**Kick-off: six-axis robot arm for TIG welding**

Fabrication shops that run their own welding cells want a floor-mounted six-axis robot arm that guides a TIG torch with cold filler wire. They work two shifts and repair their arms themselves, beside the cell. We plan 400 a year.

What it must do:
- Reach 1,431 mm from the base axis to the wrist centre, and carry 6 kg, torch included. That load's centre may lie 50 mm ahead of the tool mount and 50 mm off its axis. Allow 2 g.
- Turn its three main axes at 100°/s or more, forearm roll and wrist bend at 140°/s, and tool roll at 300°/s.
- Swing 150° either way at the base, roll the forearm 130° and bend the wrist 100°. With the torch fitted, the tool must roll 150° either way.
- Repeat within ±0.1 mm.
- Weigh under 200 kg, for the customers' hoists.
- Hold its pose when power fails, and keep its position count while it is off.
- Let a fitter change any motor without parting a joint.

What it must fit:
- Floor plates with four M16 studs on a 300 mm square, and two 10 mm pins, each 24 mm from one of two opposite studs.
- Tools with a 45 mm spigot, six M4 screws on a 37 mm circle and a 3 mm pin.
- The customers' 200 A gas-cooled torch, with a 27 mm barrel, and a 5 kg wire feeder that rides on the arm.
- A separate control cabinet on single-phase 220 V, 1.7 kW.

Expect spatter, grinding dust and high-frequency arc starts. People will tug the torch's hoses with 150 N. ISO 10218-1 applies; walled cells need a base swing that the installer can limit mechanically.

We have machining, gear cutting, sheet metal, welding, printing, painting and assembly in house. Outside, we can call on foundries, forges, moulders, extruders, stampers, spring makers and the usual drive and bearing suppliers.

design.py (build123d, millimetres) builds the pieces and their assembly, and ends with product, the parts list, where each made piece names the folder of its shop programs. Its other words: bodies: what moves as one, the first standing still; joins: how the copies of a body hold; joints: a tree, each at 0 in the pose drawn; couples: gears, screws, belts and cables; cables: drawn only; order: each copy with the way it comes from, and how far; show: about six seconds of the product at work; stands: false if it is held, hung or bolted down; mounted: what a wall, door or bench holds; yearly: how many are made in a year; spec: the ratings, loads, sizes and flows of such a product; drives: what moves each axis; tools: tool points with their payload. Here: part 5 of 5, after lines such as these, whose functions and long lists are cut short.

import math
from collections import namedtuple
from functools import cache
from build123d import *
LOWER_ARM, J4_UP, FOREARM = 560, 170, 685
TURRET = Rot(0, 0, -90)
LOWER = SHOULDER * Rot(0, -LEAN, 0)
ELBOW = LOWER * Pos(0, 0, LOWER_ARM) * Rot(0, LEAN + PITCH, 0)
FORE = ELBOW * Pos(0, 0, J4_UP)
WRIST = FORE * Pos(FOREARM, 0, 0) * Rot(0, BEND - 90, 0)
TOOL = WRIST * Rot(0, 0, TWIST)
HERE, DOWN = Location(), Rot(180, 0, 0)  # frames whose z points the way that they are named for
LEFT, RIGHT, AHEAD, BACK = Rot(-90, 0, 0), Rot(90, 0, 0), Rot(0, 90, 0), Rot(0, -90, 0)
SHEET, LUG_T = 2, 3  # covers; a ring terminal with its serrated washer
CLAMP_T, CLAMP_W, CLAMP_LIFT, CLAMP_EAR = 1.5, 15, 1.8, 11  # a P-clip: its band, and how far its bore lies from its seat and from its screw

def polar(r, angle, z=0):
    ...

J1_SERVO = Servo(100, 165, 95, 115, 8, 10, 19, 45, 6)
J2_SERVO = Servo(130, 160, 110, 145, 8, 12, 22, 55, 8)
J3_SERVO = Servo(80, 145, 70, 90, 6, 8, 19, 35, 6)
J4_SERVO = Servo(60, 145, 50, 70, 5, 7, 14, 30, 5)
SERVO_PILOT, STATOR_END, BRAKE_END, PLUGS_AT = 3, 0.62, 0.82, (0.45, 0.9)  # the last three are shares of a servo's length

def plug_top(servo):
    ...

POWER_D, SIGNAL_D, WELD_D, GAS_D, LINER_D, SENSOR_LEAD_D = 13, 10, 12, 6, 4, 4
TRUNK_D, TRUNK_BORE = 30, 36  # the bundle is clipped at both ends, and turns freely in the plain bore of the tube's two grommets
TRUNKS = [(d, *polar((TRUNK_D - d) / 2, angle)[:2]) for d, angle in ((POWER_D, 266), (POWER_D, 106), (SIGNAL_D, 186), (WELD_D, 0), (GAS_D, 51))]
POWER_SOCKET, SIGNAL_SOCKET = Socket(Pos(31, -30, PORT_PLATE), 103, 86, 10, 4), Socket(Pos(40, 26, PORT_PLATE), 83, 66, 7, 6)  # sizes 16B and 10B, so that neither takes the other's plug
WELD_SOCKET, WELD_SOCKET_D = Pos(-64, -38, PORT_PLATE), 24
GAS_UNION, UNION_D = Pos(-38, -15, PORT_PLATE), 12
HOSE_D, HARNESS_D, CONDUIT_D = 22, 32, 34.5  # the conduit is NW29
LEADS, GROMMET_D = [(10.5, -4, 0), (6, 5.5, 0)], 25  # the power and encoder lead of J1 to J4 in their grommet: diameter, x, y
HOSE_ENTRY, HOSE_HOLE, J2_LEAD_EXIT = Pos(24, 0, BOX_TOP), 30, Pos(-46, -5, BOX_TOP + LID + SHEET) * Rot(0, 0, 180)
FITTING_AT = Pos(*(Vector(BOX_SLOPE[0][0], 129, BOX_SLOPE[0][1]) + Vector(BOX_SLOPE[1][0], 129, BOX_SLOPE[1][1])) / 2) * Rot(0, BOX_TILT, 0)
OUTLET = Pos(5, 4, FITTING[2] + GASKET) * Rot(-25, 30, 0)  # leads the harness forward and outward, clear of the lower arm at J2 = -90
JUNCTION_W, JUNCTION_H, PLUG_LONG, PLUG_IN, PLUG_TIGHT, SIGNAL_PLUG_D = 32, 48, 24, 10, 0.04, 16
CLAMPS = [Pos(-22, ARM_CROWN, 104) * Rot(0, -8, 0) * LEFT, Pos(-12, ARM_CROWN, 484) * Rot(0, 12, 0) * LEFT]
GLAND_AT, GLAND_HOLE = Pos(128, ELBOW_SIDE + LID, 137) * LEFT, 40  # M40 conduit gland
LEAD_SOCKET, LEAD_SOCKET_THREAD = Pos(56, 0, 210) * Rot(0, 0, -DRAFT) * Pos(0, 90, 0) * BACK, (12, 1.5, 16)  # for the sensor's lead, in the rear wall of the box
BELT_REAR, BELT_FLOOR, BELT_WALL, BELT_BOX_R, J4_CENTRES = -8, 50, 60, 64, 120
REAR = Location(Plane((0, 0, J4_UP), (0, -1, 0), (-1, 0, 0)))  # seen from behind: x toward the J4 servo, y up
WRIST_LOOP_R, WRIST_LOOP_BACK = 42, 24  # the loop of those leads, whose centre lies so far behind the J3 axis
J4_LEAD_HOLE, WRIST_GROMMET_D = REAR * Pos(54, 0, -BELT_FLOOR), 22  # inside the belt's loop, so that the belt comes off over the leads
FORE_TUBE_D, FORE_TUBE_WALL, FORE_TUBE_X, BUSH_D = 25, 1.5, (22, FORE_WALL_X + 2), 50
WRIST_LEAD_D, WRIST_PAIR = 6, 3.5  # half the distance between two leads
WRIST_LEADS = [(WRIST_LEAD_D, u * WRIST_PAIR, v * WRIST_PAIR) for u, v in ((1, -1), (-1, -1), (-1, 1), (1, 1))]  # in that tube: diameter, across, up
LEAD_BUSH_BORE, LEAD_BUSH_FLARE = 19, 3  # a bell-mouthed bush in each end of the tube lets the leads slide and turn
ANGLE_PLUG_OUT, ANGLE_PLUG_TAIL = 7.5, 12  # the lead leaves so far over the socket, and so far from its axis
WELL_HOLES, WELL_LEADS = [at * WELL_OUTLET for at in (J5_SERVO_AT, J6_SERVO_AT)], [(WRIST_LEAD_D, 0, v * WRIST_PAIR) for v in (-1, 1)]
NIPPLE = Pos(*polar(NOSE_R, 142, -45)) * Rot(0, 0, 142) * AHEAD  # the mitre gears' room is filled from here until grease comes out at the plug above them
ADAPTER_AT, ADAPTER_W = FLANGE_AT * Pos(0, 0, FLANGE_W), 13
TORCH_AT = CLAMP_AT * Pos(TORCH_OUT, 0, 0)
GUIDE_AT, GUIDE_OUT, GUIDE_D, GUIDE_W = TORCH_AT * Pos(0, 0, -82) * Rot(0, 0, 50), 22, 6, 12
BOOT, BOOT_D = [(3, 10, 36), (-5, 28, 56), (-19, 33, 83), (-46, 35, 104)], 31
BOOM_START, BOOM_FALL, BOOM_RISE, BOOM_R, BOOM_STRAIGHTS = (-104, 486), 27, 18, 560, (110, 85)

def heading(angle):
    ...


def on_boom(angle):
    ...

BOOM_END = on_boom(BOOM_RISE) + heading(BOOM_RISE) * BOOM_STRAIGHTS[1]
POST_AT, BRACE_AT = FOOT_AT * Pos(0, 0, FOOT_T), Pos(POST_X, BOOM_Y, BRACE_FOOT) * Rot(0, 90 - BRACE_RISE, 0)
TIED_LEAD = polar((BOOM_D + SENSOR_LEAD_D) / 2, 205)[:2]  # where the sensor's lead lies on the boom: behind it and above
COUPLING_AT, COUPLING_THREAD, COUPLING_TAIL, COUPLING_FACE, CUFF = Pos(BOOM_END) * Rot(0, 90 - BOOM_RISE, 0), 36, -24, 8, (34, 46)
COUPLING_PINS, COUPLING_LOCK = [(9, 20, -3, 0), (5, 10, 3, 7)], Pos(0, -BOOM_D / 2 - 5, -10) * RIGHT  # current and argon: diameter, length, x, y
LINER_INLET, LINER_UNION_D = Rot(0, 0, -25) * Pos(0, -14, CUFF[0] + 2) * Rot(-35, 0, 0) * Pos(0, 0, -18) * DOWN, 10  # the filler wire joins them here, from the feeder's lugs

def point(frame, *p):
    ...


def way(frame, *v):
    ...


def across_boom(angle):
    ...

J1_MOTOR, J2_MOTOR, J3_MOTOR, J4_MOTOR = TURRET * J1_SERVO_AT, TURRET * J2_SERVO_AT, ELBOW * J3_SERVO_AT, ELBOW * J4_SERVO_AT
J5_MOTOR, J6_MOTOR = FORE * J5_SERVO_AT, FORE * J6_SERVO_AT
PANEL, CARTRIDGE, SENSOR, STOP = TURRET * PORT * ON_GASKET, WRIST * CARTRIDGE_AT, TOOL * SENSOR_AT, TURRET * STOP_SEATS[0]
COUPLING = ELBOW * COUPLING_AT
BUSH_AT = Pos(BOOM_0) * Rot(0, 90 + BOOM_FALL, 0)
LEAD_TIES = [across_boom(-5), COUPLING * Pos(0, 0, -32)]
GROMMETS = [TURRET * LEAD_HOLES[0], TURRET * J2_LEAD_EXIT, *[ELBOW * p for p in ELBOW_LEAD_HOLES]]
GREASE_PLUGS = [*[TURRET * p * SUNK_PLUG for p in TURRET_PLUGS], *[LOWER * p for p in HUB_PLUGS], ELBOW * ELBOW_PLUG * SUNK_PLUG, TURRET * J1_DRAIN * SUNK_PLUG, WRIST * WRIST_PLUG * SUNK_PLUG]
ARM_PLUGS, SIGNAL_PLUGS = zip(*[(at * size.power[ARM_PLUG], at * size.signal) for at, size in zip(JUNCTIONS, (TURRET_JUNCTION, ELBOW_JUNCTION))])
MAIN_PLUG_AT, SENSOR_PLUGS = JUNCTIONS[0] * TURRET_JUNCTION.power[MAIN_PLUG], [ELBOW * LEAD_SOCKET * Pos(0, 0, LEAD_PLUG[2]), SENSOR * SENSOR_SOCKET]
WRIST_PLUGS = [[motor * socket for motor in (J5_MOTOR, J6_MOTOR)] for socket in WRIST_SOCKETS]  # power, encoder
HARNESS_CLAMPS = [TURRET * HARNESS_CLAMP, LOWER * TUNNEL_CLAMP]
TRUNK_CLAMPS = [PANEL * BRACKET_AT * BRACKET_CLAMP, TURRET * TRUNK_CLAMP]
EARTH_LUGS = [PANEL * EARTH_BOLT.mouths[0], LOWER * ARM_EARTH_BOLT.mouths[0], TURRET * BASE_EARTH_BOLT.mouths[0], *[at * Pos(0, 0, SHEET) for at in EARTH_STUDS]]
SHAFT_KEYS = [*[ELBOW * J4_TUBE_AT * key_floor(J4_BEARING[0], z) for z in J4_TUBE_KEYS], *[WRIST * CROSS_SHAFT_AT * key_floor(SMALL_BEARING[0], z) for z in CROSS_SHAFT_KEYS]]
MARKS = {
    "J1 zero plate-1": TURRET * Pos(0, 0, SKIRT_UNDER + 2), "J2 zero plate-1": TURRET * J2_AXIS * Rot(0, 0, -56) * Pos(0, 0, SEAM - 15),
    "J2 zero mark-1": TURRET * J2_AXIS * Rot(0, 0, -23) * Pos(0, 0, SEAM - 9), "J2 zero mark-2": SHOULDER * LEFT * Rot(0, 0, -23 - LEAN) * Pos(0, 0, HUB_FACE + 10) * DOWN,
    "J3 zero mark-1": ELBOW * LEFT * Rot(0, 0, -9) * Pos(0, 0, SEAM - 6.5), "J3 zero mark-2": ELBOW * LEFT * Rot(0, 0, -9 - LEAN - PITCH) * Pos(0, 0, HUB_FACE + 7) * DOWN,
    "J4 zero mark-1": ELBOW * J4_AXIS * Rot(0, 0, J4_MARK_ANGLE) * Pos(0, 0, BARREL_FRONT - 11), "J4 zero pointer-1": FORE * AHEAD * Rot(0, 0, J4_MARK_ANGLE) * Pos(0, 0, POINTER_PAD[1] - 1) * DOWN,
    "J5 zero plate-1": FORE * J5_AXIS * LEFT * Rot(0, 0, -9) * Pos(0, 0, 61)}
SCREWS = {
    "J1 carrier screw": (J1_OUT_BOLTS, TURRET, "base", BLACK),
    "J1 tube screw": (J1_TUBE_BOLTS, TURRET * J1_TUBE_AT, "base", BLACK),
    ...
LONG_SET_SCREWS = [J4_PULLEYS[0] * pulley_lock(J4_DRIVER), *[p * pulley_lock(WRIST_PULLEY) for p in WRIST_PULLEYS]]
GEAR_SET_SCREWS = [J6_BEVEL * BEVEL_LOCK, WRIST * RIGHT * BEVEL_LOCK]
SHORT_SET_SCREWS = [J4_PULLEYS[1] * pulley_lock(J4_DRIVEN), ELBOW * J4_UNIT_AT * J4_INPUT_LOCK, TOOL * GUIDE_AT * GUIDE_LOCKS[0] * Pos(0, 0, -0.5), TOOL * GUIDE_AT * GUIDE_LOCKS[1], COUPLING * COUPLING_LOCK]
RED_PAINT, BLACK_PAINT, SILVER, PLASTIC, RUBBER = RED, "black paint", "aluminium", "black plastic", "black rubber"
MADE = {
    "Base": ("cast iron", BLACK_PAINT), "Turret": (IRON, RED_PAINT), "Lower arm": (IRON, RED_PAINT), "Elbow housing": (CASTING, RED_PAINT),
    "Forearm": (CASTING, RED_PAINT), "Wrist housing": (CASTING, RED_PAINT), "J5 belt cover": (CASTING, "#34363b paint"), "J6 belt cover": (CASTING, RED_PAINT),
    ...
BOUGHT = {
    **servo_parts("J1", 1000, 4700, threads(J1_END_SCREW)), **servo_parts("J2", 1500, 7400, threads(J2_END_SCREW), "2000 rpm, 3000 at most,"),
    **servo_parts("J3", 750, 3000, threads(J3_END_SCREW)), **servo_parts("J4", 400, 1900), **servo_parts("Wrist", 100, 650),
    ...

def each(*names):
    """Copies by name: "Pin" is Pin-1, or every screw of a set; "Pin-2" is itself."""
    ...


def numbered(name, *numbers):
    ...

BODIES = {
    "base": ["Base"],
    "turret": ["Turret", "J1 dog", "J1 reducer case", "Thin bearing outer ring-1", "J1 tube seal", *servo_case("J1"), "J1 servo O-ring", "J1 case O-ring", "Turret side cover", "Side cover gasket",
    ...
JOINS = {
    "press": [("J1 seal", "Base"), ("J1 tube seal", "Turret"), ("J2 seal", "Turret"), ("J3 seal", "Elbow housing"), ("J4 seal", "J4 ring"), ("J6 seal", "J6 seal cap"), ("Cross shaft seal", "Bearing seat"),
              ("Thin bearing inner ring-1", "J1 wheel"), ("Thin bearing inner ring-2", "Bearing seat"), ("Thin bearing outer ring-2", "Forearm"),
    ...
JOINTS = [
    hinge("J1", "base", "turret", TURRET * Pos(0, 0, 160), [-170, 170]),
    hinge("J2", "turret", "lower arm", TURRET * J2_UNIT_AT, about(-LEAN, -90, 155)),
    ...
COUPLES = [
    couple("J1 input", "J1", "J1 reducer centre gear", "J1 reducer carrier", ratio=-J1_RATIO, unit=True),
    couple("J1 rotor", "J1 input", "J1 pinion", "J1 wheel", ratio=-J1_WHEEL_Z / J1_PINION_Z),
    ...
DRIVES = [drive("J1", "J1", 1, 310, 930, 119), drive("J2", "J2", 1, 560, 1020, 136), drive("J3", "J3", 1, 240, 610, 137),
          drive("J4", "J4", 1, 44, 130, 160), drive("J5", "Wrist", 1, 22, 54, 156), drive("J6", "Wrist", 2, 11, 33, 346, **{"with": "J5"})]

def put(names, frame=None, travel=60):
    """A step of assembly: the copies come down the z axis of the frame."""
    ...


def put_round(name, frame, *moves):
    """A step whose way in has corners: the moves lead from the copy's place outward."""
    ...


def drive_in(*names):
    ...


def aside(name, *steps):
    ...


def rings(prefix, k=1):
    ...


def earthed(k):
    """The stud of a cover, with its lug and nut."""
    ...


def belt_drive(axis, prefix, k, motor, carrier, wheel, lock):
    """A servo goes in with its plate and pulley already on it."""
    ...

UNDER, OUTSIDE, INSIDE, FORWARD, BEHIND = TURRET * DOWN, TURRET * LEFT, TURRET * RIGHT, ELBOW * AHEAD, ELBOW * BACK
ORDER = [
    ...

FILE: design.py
    aside("cross drive",
          put("Bearing seat"), put(rings("Thin bearing", 2), OUTSIDE, 40), put("Cross shaft seal", OUTSIDE, 20), put(rings("Shaft bearing", 1), OUTSIDE, 20), put(rings("Shaft bearing", 2), INSIDE, 20),
          put("Cross shaft", INSIDE, 80), put(numbered("Shaft key", 3, 4), SHAFT_KEYS[2], 10),
          put("Mitre gear-2", OUTSIDE, 30), put("Gear set screw-2", GEAR_SET_SCREWS[1], 20), put("Wrist pulley-4", INSIDE, 25), put("Pulley set screw-5", LONG_SET_SCREWS[4], 25)),
    put("@cross drive", INSIDE, 90), *drive_in("Bearing seat screw"),
    put("J6 collar", WRIST * DOWN, 40), *drive_in("Collar screw"),
    aside("seal cap", put("J6 seal cap"), put("J6 seal", WRIST * DOWN, 20)), put("@seal cap", WRIST * DOWN, 40), *drive_in("Seal cap screw"),
    put("Tool flange", WRIST * DOWN, 40), *drive_in("Flange screw"),
    *belt_drive("J5", "Wrist", 1, J5_MOTOR, "Wrist servo plate-1", "Wrist pulley-1", 2), *belt_drive("J6", "Wrist", 2, J6_MOTOR, "Wrist servo plate-2", "Wrist pulley-3", 4),
    *[put_round(f"Wrist {name} plug-{k}", motor, (6, 0, 0), (0, -120, 0)) for k, motor in ((1, J5_MOTOR), (2, J6_MOTOR)) for name in ("power", "encoder")],
    aside("well cover", put("Well cover"), put(numbered("Well grommet", 1, 2), FORE * DOWN, 15)),
    put("Well gasket", FORE * DOWN, 130), put("@well cover", FORE * DOWN, 130), put("Well cover screw", FORE * DOWN, 130),
    *[put(f"Grease plug-{k + 1}", at, 20) for k, at in enumerate(GREASE_PLUGS)], put("Fork plug", FORE, 15), put("Grease nipple", WRIST * NIPPLE, 8),
    put("Belt cover gasket-1", OUTSIDE, 20), put("J5 belt cover", OUTSIDE, 40), *drive_in("J5 cover screw"), put("Belt cover gasket-2", INSIDE, 20), put("J6 belt cover", INSIDE, 40), *drive_in("J6 cover screw"),
    put("J4 cover gasket", BEHIND, 20), put("J4 belt cover", BEHIND, 80), *drive_in("J4 cover screw"),
    *[put(f"Lead grommet-{k}", GROMMETS[k - 1], 15) for k in (1, 3, 4)], put("Hose grommet", TURRET, 15),
    aside("elbow plate", put("Elbow side plate"), put("Conduit gland", OUTSIDE, 20), put("Gland nut", INSIDE, 20), *earthed(2)),
    put("Elbow plate gasket", OUTSIDE, 20), put("@elbow plate", OUTSIDE, 30), *drive_in("Elbow plate screw"),
    put("Top cover gasket", TURRET, 15), put("Turret top cover", TURRET, 15), put("Lead plate", TURRET, 15), *drive_in("Top cover screw", "Lead plate screw"), put("Lead grommet-2", TURRET, 15),
    put("Fitting gasket", TURRET * FITTING_AT, 12), put("Harness fitting", TURRET * FITTING_AT, 12), *drive_in("Fitting screw"),
    aside("side cover", put("Turret side cover"), *earthed(1)), put("Side cover gasket", OUTSIDE, 20), put("@side cover", OUTSIDE, 40), *drive_in("Side cover screw"),
    put("Earth lug-3", PANEL, 90), *drive_in("Base earth screw"),
    aside("connector plate",
          put("Connector plate"), put(numbered("Board post", 1, 2, 3, 4), PANEL, 20), put(["Bulkhead socket", "Signal socket"], PANEL, 30), *drive_in("Socket screw"), put("Torch socket", PANEL, 40),
          put("Torch socket nut", PANEL * DOWN, 30), put("Gas union", PANEL, 30), put("Union nut", PANEL * DOWN, 20),
          put("Earth lug-1", PANEL * DOWN, 15), *drive_in("Earth screw"), put("Trunk bracket", PANEL * DOWN, 20), *drive_in("Bracket screw"),
          put("Trunk clamp-1", TRUNK_CLAMPS[0], 20), *drive_in("Bracket clamp screw"), put("Battery board", PANEL * DOWN, 140), *drive_in("Board screw")),
    put("Connector gasket", PANEL, 20), put("@connector plate", PANEL, 140), *drive_in("Connector plate screw"),
    put(numbered("Hose clamp", 1, 2), OUTSIDE, 20), *drive_in("Hose clamp screw"),
    *[put(name, at * AHEAD, 10) for name, at in MARKS.items()],
    aside("boom", put("Boom foot"), put("Boom post", ELBOW, 20), put("Boom brace", ELBOW * BRACE_AT, 30), put("Boom", ELBOW, 40), put("Boom socket", COUPLING, 30),
          put("Short set screw-5", SHORT_SET_SCREWS[4], 12), put("Boom grommet", ELBOW * BUSH_AT * DOWN, 10)),
    put("@boom", ELBOW, 40), *drive_in("Boom screw"),
    aside("adapter", put("Sensor adapter"), put("Tool dowel-1", WRIST, 15), put("Tool dowel-2", WRIST * DOWN, 15)), put("@adapter", WRIST * DOWN, 20), *drive_in("Adapter screw"),
    put(["Collision sensor", "Sensor mount", "Sensor band"], WRIST * DOWN, 20), *drive_in("Sensor screw"),
    put("Torch link", WRIST * DOWN, 30), put("Link pin", TOOL * LEFT, 30), *drive_in("Link screw", "Link pinch screw"),
    put(["Lap dowel", "Lap diamond pin"], TOOL * RIGHT, 20), put("Torch clamp", TOOL * RIGHT, 40), *drive_in("Torch clamp screw"),
    put(["Torch body", "Torch nozzle", "Tungsten electrode", "Torch collet stem", "Torch back cap"], TOOL * TORCH_AT, 180), *drive_in("Torch pinch screw"),
    put("Wire guide holder", TOOL * TORCH_AT * DOWN, 90), put("Short set screw-3", SHORT_SET_SCREWS[2], 12),
    put("Wire guide", TOOL * TORCH_AT * DOWN, 40), put("Short set screw-4", SHORT_SET_SCREWS[3], 12),
    put(["Torch plug", "Coupling nut"], COUPLING, 30), put("Liner union", COUPLING * LINER_INLET, 15), *[put(f"Sensor plug-{k + 1}", at, 12) for k, at in enumerate(SENSOR_PLUGS)],
    *[{"put": each(name), "in_place": "tied"} for name in ("Cable tie", *numbered("Lead tie", 1, 2))],
]

FRAMES = {"base": TURRET, "turret": TURRET, "lower arm": LOWER, "elbow": ELBOW, "forearm": FORE, "tool": TOOL}


def via(body, at, toward, frame=None):
    frame = frame or FRAMES[body]
    return [body, point(frame, *at), way(frame, *toward)]


def cable(d, *through, finish=RUBBER):
    return {"d": d, "finish": finish, "through": list(through)}


def vias(body, *points):
    return [via(body, *p) for p in points]


def through(body, frame, *heights, u=0, v=0):
    """Along the z axis of a frame, the way that the heights run."""
    return [via(body, (u, v, z), (0, 0, heights[-1] - heights[0] or 1), frame) for z in heights]


def round_about(body, frame, r, *angles):
    """Anticlockwise about the z axis of a frame."""
    return [via(body, polar(r, a), polar(1, a + 90), frame) for a in angles]


def core(route, u, v):
    """The way of one core in a sleeve or bundle, which does not twist: at the start u is forward."""
    last, forward = Vector(route[0][2]), Vector(way(TURRET, 1, 0, 0))
    across = (forward - last * last.dot(forward)).normalized()
    for body, at, toward in route:
        ahead = Vector(toward)
        across, last = across - (last + ahead) * across.dot(ahead) / (1 + last.dot(ahead)), ahead
        yield [body, [round(c, 3) for c in Vector(at) + across * u + ahead.cross(across) * v], toward]


def backward(route):
    return [[body, at, [-c for c in toward]] for body, at, toward in list(route)[::-1]]


def into_plug(body, motor, servo, k):
    return via(body, (plug_top(servo), 0, -PLUGS_AT[k] * servo.length), (-1, 0, 0), motor)


def servo_lead(body, k, before, grommet_at, after, motor, servo):
    """From a junction block through a grommet to the power plug (k = 0) or the encoder plug (k = 1) of a servo."""
    d, u, v = LEADS[k]
    return cable(d, *vias(body, *before), *through(body, grommet_at, -8, 3, u=u, v=v), *vias(body, *after), into_plug(body, motor, servo, k))


def wrist_lead(n):
    """From the elbow's junction block past the guard tube to its grommet, round the loop under the hood, through the J4 tube and the well cover to its plug.

    Only the grommets in the elbow and in the well cover grip it, so J4's twist spreads over 0.6 m (250 degrees a metre).
    """
    (d, u, v), hole, (motor, k) = WRIST_LEADS[n], (REAR.inverse() * J4_LEAD_HOLE).position.X, divmod(n, 2)
    swing = math.acos(hole / (2 * WRIST_LOOP_R))
    return cable(d, via("elbow", (136, -30 - u, 128 + v), (-1, 0, 0)),
                 *[via("elbow", (x, -hole - u, J4_UP + v), (-1, 0, 0)) for x in (BELT_WALL, 2 * WRIST_LOOP_R * math.sin(swing) - WRIST_LOOP_BACK)],
                 *round_about("elbow", ELBOW * Pos(-WRIST_LOOP_BACK, -WRIST_LOOP_R, J4_UP + v) * DOWN, WRIST_LOOP_R + u, 90 - math.degrees(swing), 90, 135, 180, 225, 270),
                 via("forearm", (TUBE_MOUTHS[1], u, v), (1, 0, 0)), *through("forearm", FORE * WELL_HOLES[motor], -3, 7, v=WELL_LEADS[k][2]),
                 via("forearm", (ANGLE_PLUG_TAIL, 0, ANGLE_PLUG_OUT), (-1, 0, 0), WRIST_PLUGS[k][motor]))


def from_lug(body, k):
    return via(body, (-12, 0, LUG_T / 2), (-1, 0, 0.2), EARTH_LUGS[k])


def into(body, plug):
    return via(body, (0, 0, PLUG_LONG), (0, 0, -1), plug)


def in_clamp(body, frame, d):
    return [via(body, (0, y, d / 2 + CLAMP_LIFT), (0, -1, 0), frame) for y in (8, -8)]


LOOP_R, LOOP_Z, TUBE_MOUTHS = 52, 48, (FORE_TUBE_X[0] - 8, FORE_TUBE_X[1] + 6)
BUNDLE = [*backward(in_clamp("turret", TRUNK_CLAMPS[1], TRUNK_D)), *round_about("turret", TURRET * Pos(0, LOOP_R, LOOP_Z + LOOP_R) * Rot(0, 0, 90) * RIGHT, LOOP_R, 180, 225),
          *round_about("base", TURRET * Pos(LOOP_R, LOOP_R, LOOP_Z) * DOWN, LOOP_R, 180, 225, 270, 315, 360), *round_about("base", TURRET * Pos(LOOP_R, 0, LOOP_Z) * DOWN, LOOP_R, 0, 45, 90),
          *backward(in_clamp("base", TRUNK_CLAMPS[0], TRUNK_D))]


def trunk(k, socket, depth, before, *rest, finish=RUBBER):
    """From the connector plate through the clip on its bracket, round the loop under the deck, and up the J1 tube through the turret's clip.

    J1's twist spreads over the 0.73 m between the clips (235 degrees a metre), and none reaches a contact; the loop also lets the plate come off for the cells.
    """
    d, u, v = TRUNKS[k]
    return cable(d, via("base", (0, 0, -depth), (0, 0, -1), PANEL * socket), *vias("base", *before), *backward(core(BUNDLE, u, -v)), *rest, finish=finish)


def to_torch(k):
    """Current (k = 0) or argon: the robot's length, which ends in the boom's socket, and the torch's own from the plug on."""
    u, v = COUPLING_PINS[k][2:]
    return [*core(HOSE + IN_BOOM, u, v), *through("elbow", COUPLING, COUPLING_TAIL, u=u, v=v)], list(core(CONDUIT, u, v))


# The harness has 420 mm for J2 between the fitting and the tunnel's clip (the straight way is 400 at most), and 600 mm for J3 from there to the gland (495 at most)
SLEEVE_J2 = [*through("turret", TURRET * FITTING_AT * OUTLET, -60, -4), via("turret", (115, 144, 337), (1, 0.45, 0.8)),
             *vias("lower arm", ((-22, 160, -32), (0.9, 0.1, 1)), ((11, 159, 59), (0, -0.15, 1)), ((-15, 130, 147), (-0.6, -0.35, 1))), *in_clamp("lower arm", HARNESS_CLAMPS[1], HARNESS_D)]
SLEEVE = [*SLEEVE_J2, *vias("lower arm", ((-77, 116, 403), (-0.05, 0, 1)), ((-51, 123, 481), (0.8, 0.4, 1)), ((12, 171, 514), (0.95, 1, -0.05))),
          *vias("elbow", ((69, 206, -14), (1, 1, 0.6)), ((112, 238, 44), (0.4, 0.05, 1)), ((127, 217, 105), (0.1, -0.85, 1))), *through("elbow", ELBOW * GLAND_AT, 28, -14)]
HOSE = [*through("turret", TURRET * HOSE_ENTRY, -8, 4), *vias("turret", ((17, 21, 370), (-0.3, 1, 0.8)), ((24, 100, 383), (0.7, 1, -0.1)), ((132, 172, 397), (0.45, 1, 0.45))),
        via("lower arm", (-26, 208, 5), (0.45, 0.25, 1)),  # slack for J2; it sinks into the arm's saddle
        *in_clamp("lower arm", LOWER * CLAMPS[0], HOSE_D), via("lower arm", (-48, 191, 290), (0, 0, 1)), *in_clamp("lower arm", LOWER * CLAMPS[1], HOSE_D),
        via("lower arm", (-11, 192, 516), (-0.25, 0.1, 1)),  # a curl of slack for J3
        *vias("elbow", ((-40, 184, -29), (-1, -0.6, -0.1)), ((-117, 108, 124), (-0.25, -0.2, 1)), ((-218, 50, 409), (-0.15, -0.05, 1)), ((-208, 47, 456), (0.65, -0.25, 1))), *through("elbow", ELBOW * BUSH_AT, -4)]
IN_BOOM = [via("elbow", tuple(on_boom(a)), tuple(heading(a))) for a in (-BOOM_FALL, -16, -5, 6, BOOM_RISE)]
CONDUIT = [*through("elbow", COUPLING, CUFF[0], CUFF[1] + 2), *vias("elbow", ((642, 25, 432), (1, -0.2, -0.5)), ((800, -9, 322), (1, -0.15, -0.68))),
           *vias("forearm", ((985, 3, 12), (0.6, 0.6, -0.6)), ((965, 165, -41), (-0.75, 0.65, -0.05)), ((826, 128, -36), (-0.45, -0.9, -0.08))), via("tool", BOOT[-1], (0.8, -0.12, -0.58), TOOL * TORCH_AT)]
(WELD_CORES, GAS_CORES), GREY, EARTH, BRAID = map(to_torch, (0, 1)), "#383836 rubber", "yellow rubber", "#2e2c2a rubber"
LINER_JOINTS = [via("tool", at, (-1, 1, 0), TOOL * TORCH_AT) for at in ((-41, 8, 24), (-49, 16, 24))]  # a ferrule over the clamp ends its sheath

# Supply rails, all from the controller's cabinet, which is left out. It holds the fuses and each drive's overload trip, and its two-channel stop circuit cuts the drives and the brakes' 24 V.
#   220 V three-phase PWM from six drives, by the bulkhead socket, two screened power trunks and the two junction blocks: J1 6 A (18 A peak), J2 8 A (24), J3 4.5 A (14), J4 2.8 A (8.4), J5 and J6 1 A (3);
#     1.5 mm2 to J1 and J2, 1 mm2 to J3, 0.5 mm2 to J4, 0.34 mm2 to the wrist. Each servo's power lead carries its three phases, the brake pair, and the earth that bonds its link.
#     Of the socket's 40 pins of 16 A, J1 and J2 take two a phase (32 A), J3 to J6 one, and the brakes twelve: 36, and the earth has its own contact.
#     The main power plug's 12 poles of 26 A: six phases, two brake pairs and two earths, for J1 and J2.
#     The 24 poles of 9 A of the power plug at either block: two a phase for J3 (18 A), one a phase for J4 to J6, four brake pairs, and the earth.
#   24 V 3 A from the six brake outputs, in the same trunks: J1 and J2 0.8 A each, J3 0.45 A, J4 to J6 0.3 A each.
#   5 V 1 A and six serial pairs from the drives' encoder inputs, by the signal socket and the signal trunk (foil and braid, earthed at the connector plate), to each servo's encoder lead.
#   3.6 V 0.3 mA from the battery board, by the signal socket's inside and the signal trunk, keeps the six encoders' turn counts; 100 ohms hold a short to 36 mA.
#   24 V 10 mA from the stop circuit's collision input, by the signal trunk, the harness and a feed-through filter in the elbow's block, to the sensor's opening contact. With the
#     encoders' sixteen, that makes 18 of a signal plug's 19 poles. The sensor's lead is a screened pair, and lies outside the earthed boom, away from the arc's high-frequency start.
#   Welding current (200 A, 35 mm2) and argon from the welding source and its gas valve, by the torch socket, the gas union and the coupling on the boom; the current returns by the work's own lead.
#   Filler wire from the welding set's feeder, which is left out: it stands on the elbow's lugs, and its liner goes into the union at the boom's end, 1.1 m from the guide.
#   The base, the connector plate, the lower arm and the two covers over the junction blocks each have an earth wire of their own. The wrist holds nothing live.
# All that passes J1 or J4 is robot cable for 360 degrees of twist a metre.
CABLES = [
    trunk(0, POWER_SOCKET.at * Pos(-14, 0), 14, [], *vias("turret", ((-11, 0, 300), (-0.8, 0.75, 1)), ((-32, 15, 311), (-1, 0.5, 0.1))), into("turret", MAIN_PLUG_AT)),  # power trunk of J1 and J2
    trunk(1, POWER_SOCKET.at * Pos(14, 0), 14, [],
          *vias("turret", ((4, 21, 297), (0.5, 1, 0.8)), ((14, 48, 304), (0.1, 1, -0.05)), ((-11, 89, 304), (-1, 0.4, 0.1))), into("turret", ARM_PLUGS[0])),  # power trunk of J3 to J6
    trunk(2, SIGNAL_SOCKET.at, 14, [((-156, -26, 48), (1, 0.7, -0.25))],
          *vias("turret", ((-11, 16, 300), (-0.15, 1, 0.65)), ((-30, 45, 310), (-1, 0.6, 0.1))), into("turret", SIGNAL_PLUGS[0]), finish="green rubber"),  # signal trunk
    trunk(3, WELD_SOCKET, 24, [((-194, 54, 39), (1, -0.85, 0.15)), ((-161, 10, 45), (1, -0.85, 0.15))], *WELD_CORES[0], finish=GREY),  # welding cable
    trunk(4, GAS_UNION, 18, [], *GAS_CORES[0], finish=GREY),  # argon hose
    cable(WELD_D, *WELD_CORES[1], finish=GREY), cable(GAS_D, *GAS_CORES[1], finish=GREY),  # the torch's own two

    cable(3, via("base", (-20, 24, -14), (0, 0, -1), PANEL), via("base", (-4, 24, -32), (1, 0, 0), PANEL), via("base", (14, 24, -9), (0, 0, 1), PANEL), finish="red rubber"),  # battery lead
    cable(3, from_lug("base", 0), *vias("base", ((-228, -42, 20), (1, 0, 0)), ((-216, -58, 36), (-0.5, -0.5, 1))), via("base", (62, -30, -9), (0, 0, 1), PANEL), finish=EARTH),  # earth of the connector plate
    cable(3, from_lug("base", 2), *vias("base", ((-184, 11, 111), (-0.45, 0.3, -1)), ((-202, -1, 57), (-0.8, -0.1, -1))), via("base", (0, -30, -9), (0, 0, 1), PANEL), finish=EARTH),  # earth of the base
    cable(3, from_lug("turret", 3), *vias("turret", ((-64, 140, 288), (0, -0.2, -1)), ((-84, 138, 246), (-1, 0, 0)), ((-108, 136, 264), (0, -0.5, 1)),
          ((-104, 116, 279), (0, -1, 0))), finish=EARTH),  # earth of the side cover
    cable(3, from_lug("elbow", 4), *vias("elbow", ((173, 99, 191), (0.1, -0.8, 1)), ((168, 54, 201), (-0.3, -1, -0.65)), ((153, 41, 154), (-0.3, -0.05, -1)),
          ((143, 8, 123), (0, -1, 0))), finish=EARTH),  # earth of the elbow's side plate
    servo_lead("turret", 0, [((-108, -16, 286), (0, -1, 0))], GROMMETS[0], [((-125, -99, 252), (-1, -1, -0.4)), ((-161, -129, 273), (-0.4, -0.25, 1)), ((-152, -118, 324), (1, 0.85, 0.85))], J1_MOTOR, J1_SERVO),
    servo_lead("turret", 1, [((-98.5, -16, 286), (0, -1, 0))], GROMMETS[0], [((-126, -74, 350), (-0.1, -0.2, 1))], J1_MOTOR, J1_SERVO),
    servo_lead("turret", 0, [((-80, -7, 281), (1, 0, 0))], GROMMETS[1], [((-20, -30, 424), (0.5, -0.5, 0.8))], J2_MOTOR, J2_SERVO),
    servo_lead("turret", 1, [((-80, -7, 295), (1, 0, 0))], GROMMETS[1], [((-30, -60, 440), (0.4, -1, 0.5))], J2_MOTOR, J2_SERVO),
    servo_lead("elbow", 0, [((136, -16, 82), (-1, 0, 0))], GROMMETS[2], [((90, -90, 74), (-1, -0.85, 0.35)), ((52, -97, 87), (-1, 0.35, 0.35)), ((12, -62, 85), (-0.85, 1, -0.85))], J3_MOTOR, J3_SERVO),
    servo_lead("elbow", 1, [((136, 2, 86), (-1, 0, 0))], GROMMETS[2], [((57, -97, 72), (-1, -0.3, 0.2))], J3_MOTOR, J3_SERVO),
    servo_lead("elbow", 0, [((136, -4, 99), (-1, 0, 0))], GROMMETS[3], [((104, -100, 104), (0.3, -1, 0.5))], J4_MOTOR, J4_SERVO),
    servo_lead("elbow", 1, [((136, -18, 111), (-1, 0, 0))], GROMMETS[3], [((140, -104, 102), (1, -0.5, 0))], J4_MOTOR, J4_SERVO),
    *map(wrist_lead, range(len(WRIST_LEADS))),
    # Power and signal from block to block; the turn inside the elbow lets the side plate come off by a hand's breadth.
    cable(POWER_D, *vias("turret", ((-80, 100, 278), (1, 0, 0))), *core(SLEEVE, 0, 7),
          *vias("elbow", ((117, 66, 141), (-0.65, -1, 0.4)), ((106, 39, 174), (0.15, -0.3, 1)), ((124, 42, 208), (1, 0.65, 0.9)),
                ((146, 61, 217), (1, 1, -0.1)), ((166, 86, 198), (0.35, 0.6, -1)), ((168, 91, 158), (-0.1, -0.3, -1))), into("elbow", ARM_PLUGS[1])),
    cable(SIGNAL_D, *vias("turret", ((-80, 84, 278), (1, 0, 0))), *core(SLEEVE, 0, -7),
          *vias("elbow", ((106, 73, 143), (-0.95, -0.95, 1)), ((97, 59, 171), (0.15, -0.3, 1)), ((113, 55, 197), (1, 0.05, 0.7)),
                ((138, 59, 203), (1, 0.25, -0.15)), ((167, 70, 175), (0.2, 0.2, -1)), ((152, 65, 125), (-0.4, -0.65, -1))), into("elbow", SIGNAL_PLUGS[1])),
    cable(4, *vias("turret", ((-80, 70, 278), (1, 0, 0)), ((-10, 76, 268), (1, 0.25, -0.1))), *core(SLEEVE[:len(SLEEVE_J2) + 1], 11, 0),
          *vias("lower arm", ((-34, 133, 448), (0.8, 0.3, 1)), ((21, 164, 519), (0.55, -0.55, 1)), ((40, 124, 536), (0.45, -1, 0.6))),
          via("lower arm", (-11, 0, LUG_T), (0.3, 0, -1), EARTH_LUGS[1])),  # earth of the lower arm
    cable(SENSOR_LEAD_D, *vias("elbow", ((136, 2, 124), (-1, 0, 0)), ((86, 46, 139), (-0.1, 1, 0.5)), ((102, 75, 162), (0.85, 0.45, 1)), ((104, 86, 197), (-0.65, 0.25, 1))),
          *through("elbow", ELBOW * LEAD_SOCKET, -22, -10)),  # from the elbow's block to the socket of the sensor's lead
    cable(SENSOR_LEAD_D, *backward([into("elbow", SENSOR_PLUGS[0])]),
          *vias("elbow", ((-55, 76, 228), (-1, -0.35, 0.35)), ((-104, 34, 282), (0, -0.5, 1)), ((-40, 22, 356), (1, 0, 0.55)), ((105, 21, 401), (1, 0.05, 0.1))),
          *[via("elbow", (*TIED_LEAD, 2.5), (0, 0, 1), at) for at in (LEAD_TIES[0], across_boom(6), across_boom(BOOM_RISE), LEAD_TIES[1])],
          via("elbow", (-24, -11, 0), (-0.05, -0.05, 1), COUPLING), via("elbow", (-19, -14, 56), (0.2, -0.1, 1), COUPLING), *vias("elbow", ((698, -7, 382), (0.95, 0, -1)), ((836, -2, 270), (1, -0.1, -0.7))),
          *vias("forearm", ((962, 28, 16), (0.5, 0.7, -0.6)), ((948, 150, -56), (-0.8, 0.3, -0.2)), ((837, 119, -65), (-1, -0.5, 0)),
                ((784, 27, -65), (-0.1, -1, 0.15)), ((739, -50, -76), (-1, -0.4, -0.35)), ((685, -99, -109), (-0.35, -0.05, -1))),
          into("tool", SENSOR_PLUGS[1])),  # collision sensor's lead, tied to the boom and taped to the conduit
    cable(LINER_D, *through("elbow", COUPLING * LINER_INLET, 14, -14), *list(core(CONDUIT, 5, -7))[2:], finish=GREY),  # filler wire liner
    cable(LINER_D + 2, *[via("tool", *p, TOOL * TORCH_AT) for p in (((-24, 26, 72), (-0.2, -1, -0.5)), ((-28, -3, 44), (-0.15, -0.25, -1)))], LINER_JOINTS[0]),  # the liner again, in a sheath out of the torch's boot
    cable(LINER_D + 4, *LINER_JOINTS),
    cable(LINER_D, LINER_JOINTS[1], *[via("tool", *p, TOOL * TORCH_AT) for p in (((-55, 28, 21), (-0.1, 1, -0.4)), ((-30, 44, -23), (0.55, -0.45, -1)))],
          via("tool", (GUIDE_OUT, 0, 20), (0, 0, -1), TOOL * GUIDE_AT), finish="#1fa07c plastic"),  # and bare to the guide
    cable(LEAD_BUSH_BORE - 1, *[via("forearm", (x, 0, 0), (1, 0, 0)) for x in TUBE_MOUTHS], finish=BRAID),  # a loose chafe sleeve round the wrist leads in the J4 tube
    *[cable(2 * WRIST_PAIR + WRIST_LEAD_D, via("forearm", (TUBE_MOUTHS[1], 0, v), (1, 0, 0)), *through("forearm", FORE * at, -3), finish=BRAID)
      for at, v in zip(WELL_HOLES, (-WRIST_PAIR, WRIST_PAIR))],  # spatter sleeves of glass braid in the open arch
    cable(HARNESS_D, *SLEEVE, finish=BRAID),  # braided sleeve
    cable(HOSE_D, *HOSE, finish=GREY),  # sheath of the torch supply
    cable(HOSE_D + 4, *HOSE[-2:], finish=GREY),  # its bend guard at the boom
    cable(CONDUIT_D, *CONDUIT, finish="black corrugated plastic"),
]

product = {
    "name": "Six-axis arc-welding robot, 6 kg, with TIG torch and hose boom",
    "yearly": 400,
    "pieces": {**{name: {"folder": name.lower().replace(" ", "_"), "material": material, "finish": finish} for name, (material, finish) in MADE.items()}, **BOUGHT},
    "bodies": {body: each(*names, *[screw for screw, (_, _, carrier, _) in SCREWS.items() if carrier == body]) for body, names in BODIES.items()},
    "joins": [[*each(*pair), kind] for kind, pairs in JOINS.items() for pair in pairs],
    "joints": JOINTS,
    "couples": COUPLES,
    "drives": DRIVES,
    "tools": [{"on": "Tool flange-1", "at": point(TOOL * ADAPTER_AT), "payload_kg": 6}],
    "cables": CABLES,
    "order": ORDER,
    "show": [
        {"move": {"J1": -35, "J2": 35, "J3": -15, "J4": 25, "J5": -25, "J6": 40}, "seconds": 1.3},
        {"move": {"J1": -30, "J2": 62, "J3": -22, "J4": 30, "J5": -30, "J6": 50}, "seconds": 0.9},
        {"move": {"J1": 25, "J2": 62, "J3": -22, "J4": -30, "J5": -30, "J6": -40}, "seconds": 2, "steady": True},
        {"move": {"J1": 15, "J2": 25, "J3": -78, "J4": 0, "J5": 25, "J6": 0}, "seconds": 1},
        {"move": {"J1": 0, "J2": 0, "J3": 0, "J4": 0, "J5": 0, "J6": 0}, "seconds": 1},
    ],
    "stands": False,
    "mounted": ["Base-1"],
    "spec": {
        "grams": 175000, "volts": 220, "watts": 1700, "mates": [["Base-1", "holes 300"]],
        "loads": [{"on": "Tool flange-1", "newtons": 120, "way": [0, 0, -1], "at": point(TOOL * ADAPTER_AT)},  # the payload at 2 g
                  {"on": "Boom-1", "newtons": 150, "way": [0, 0, -1], "at": point(ELBOW, *BOOM_END)}],  # a hand's pull on the conduit
    },
}
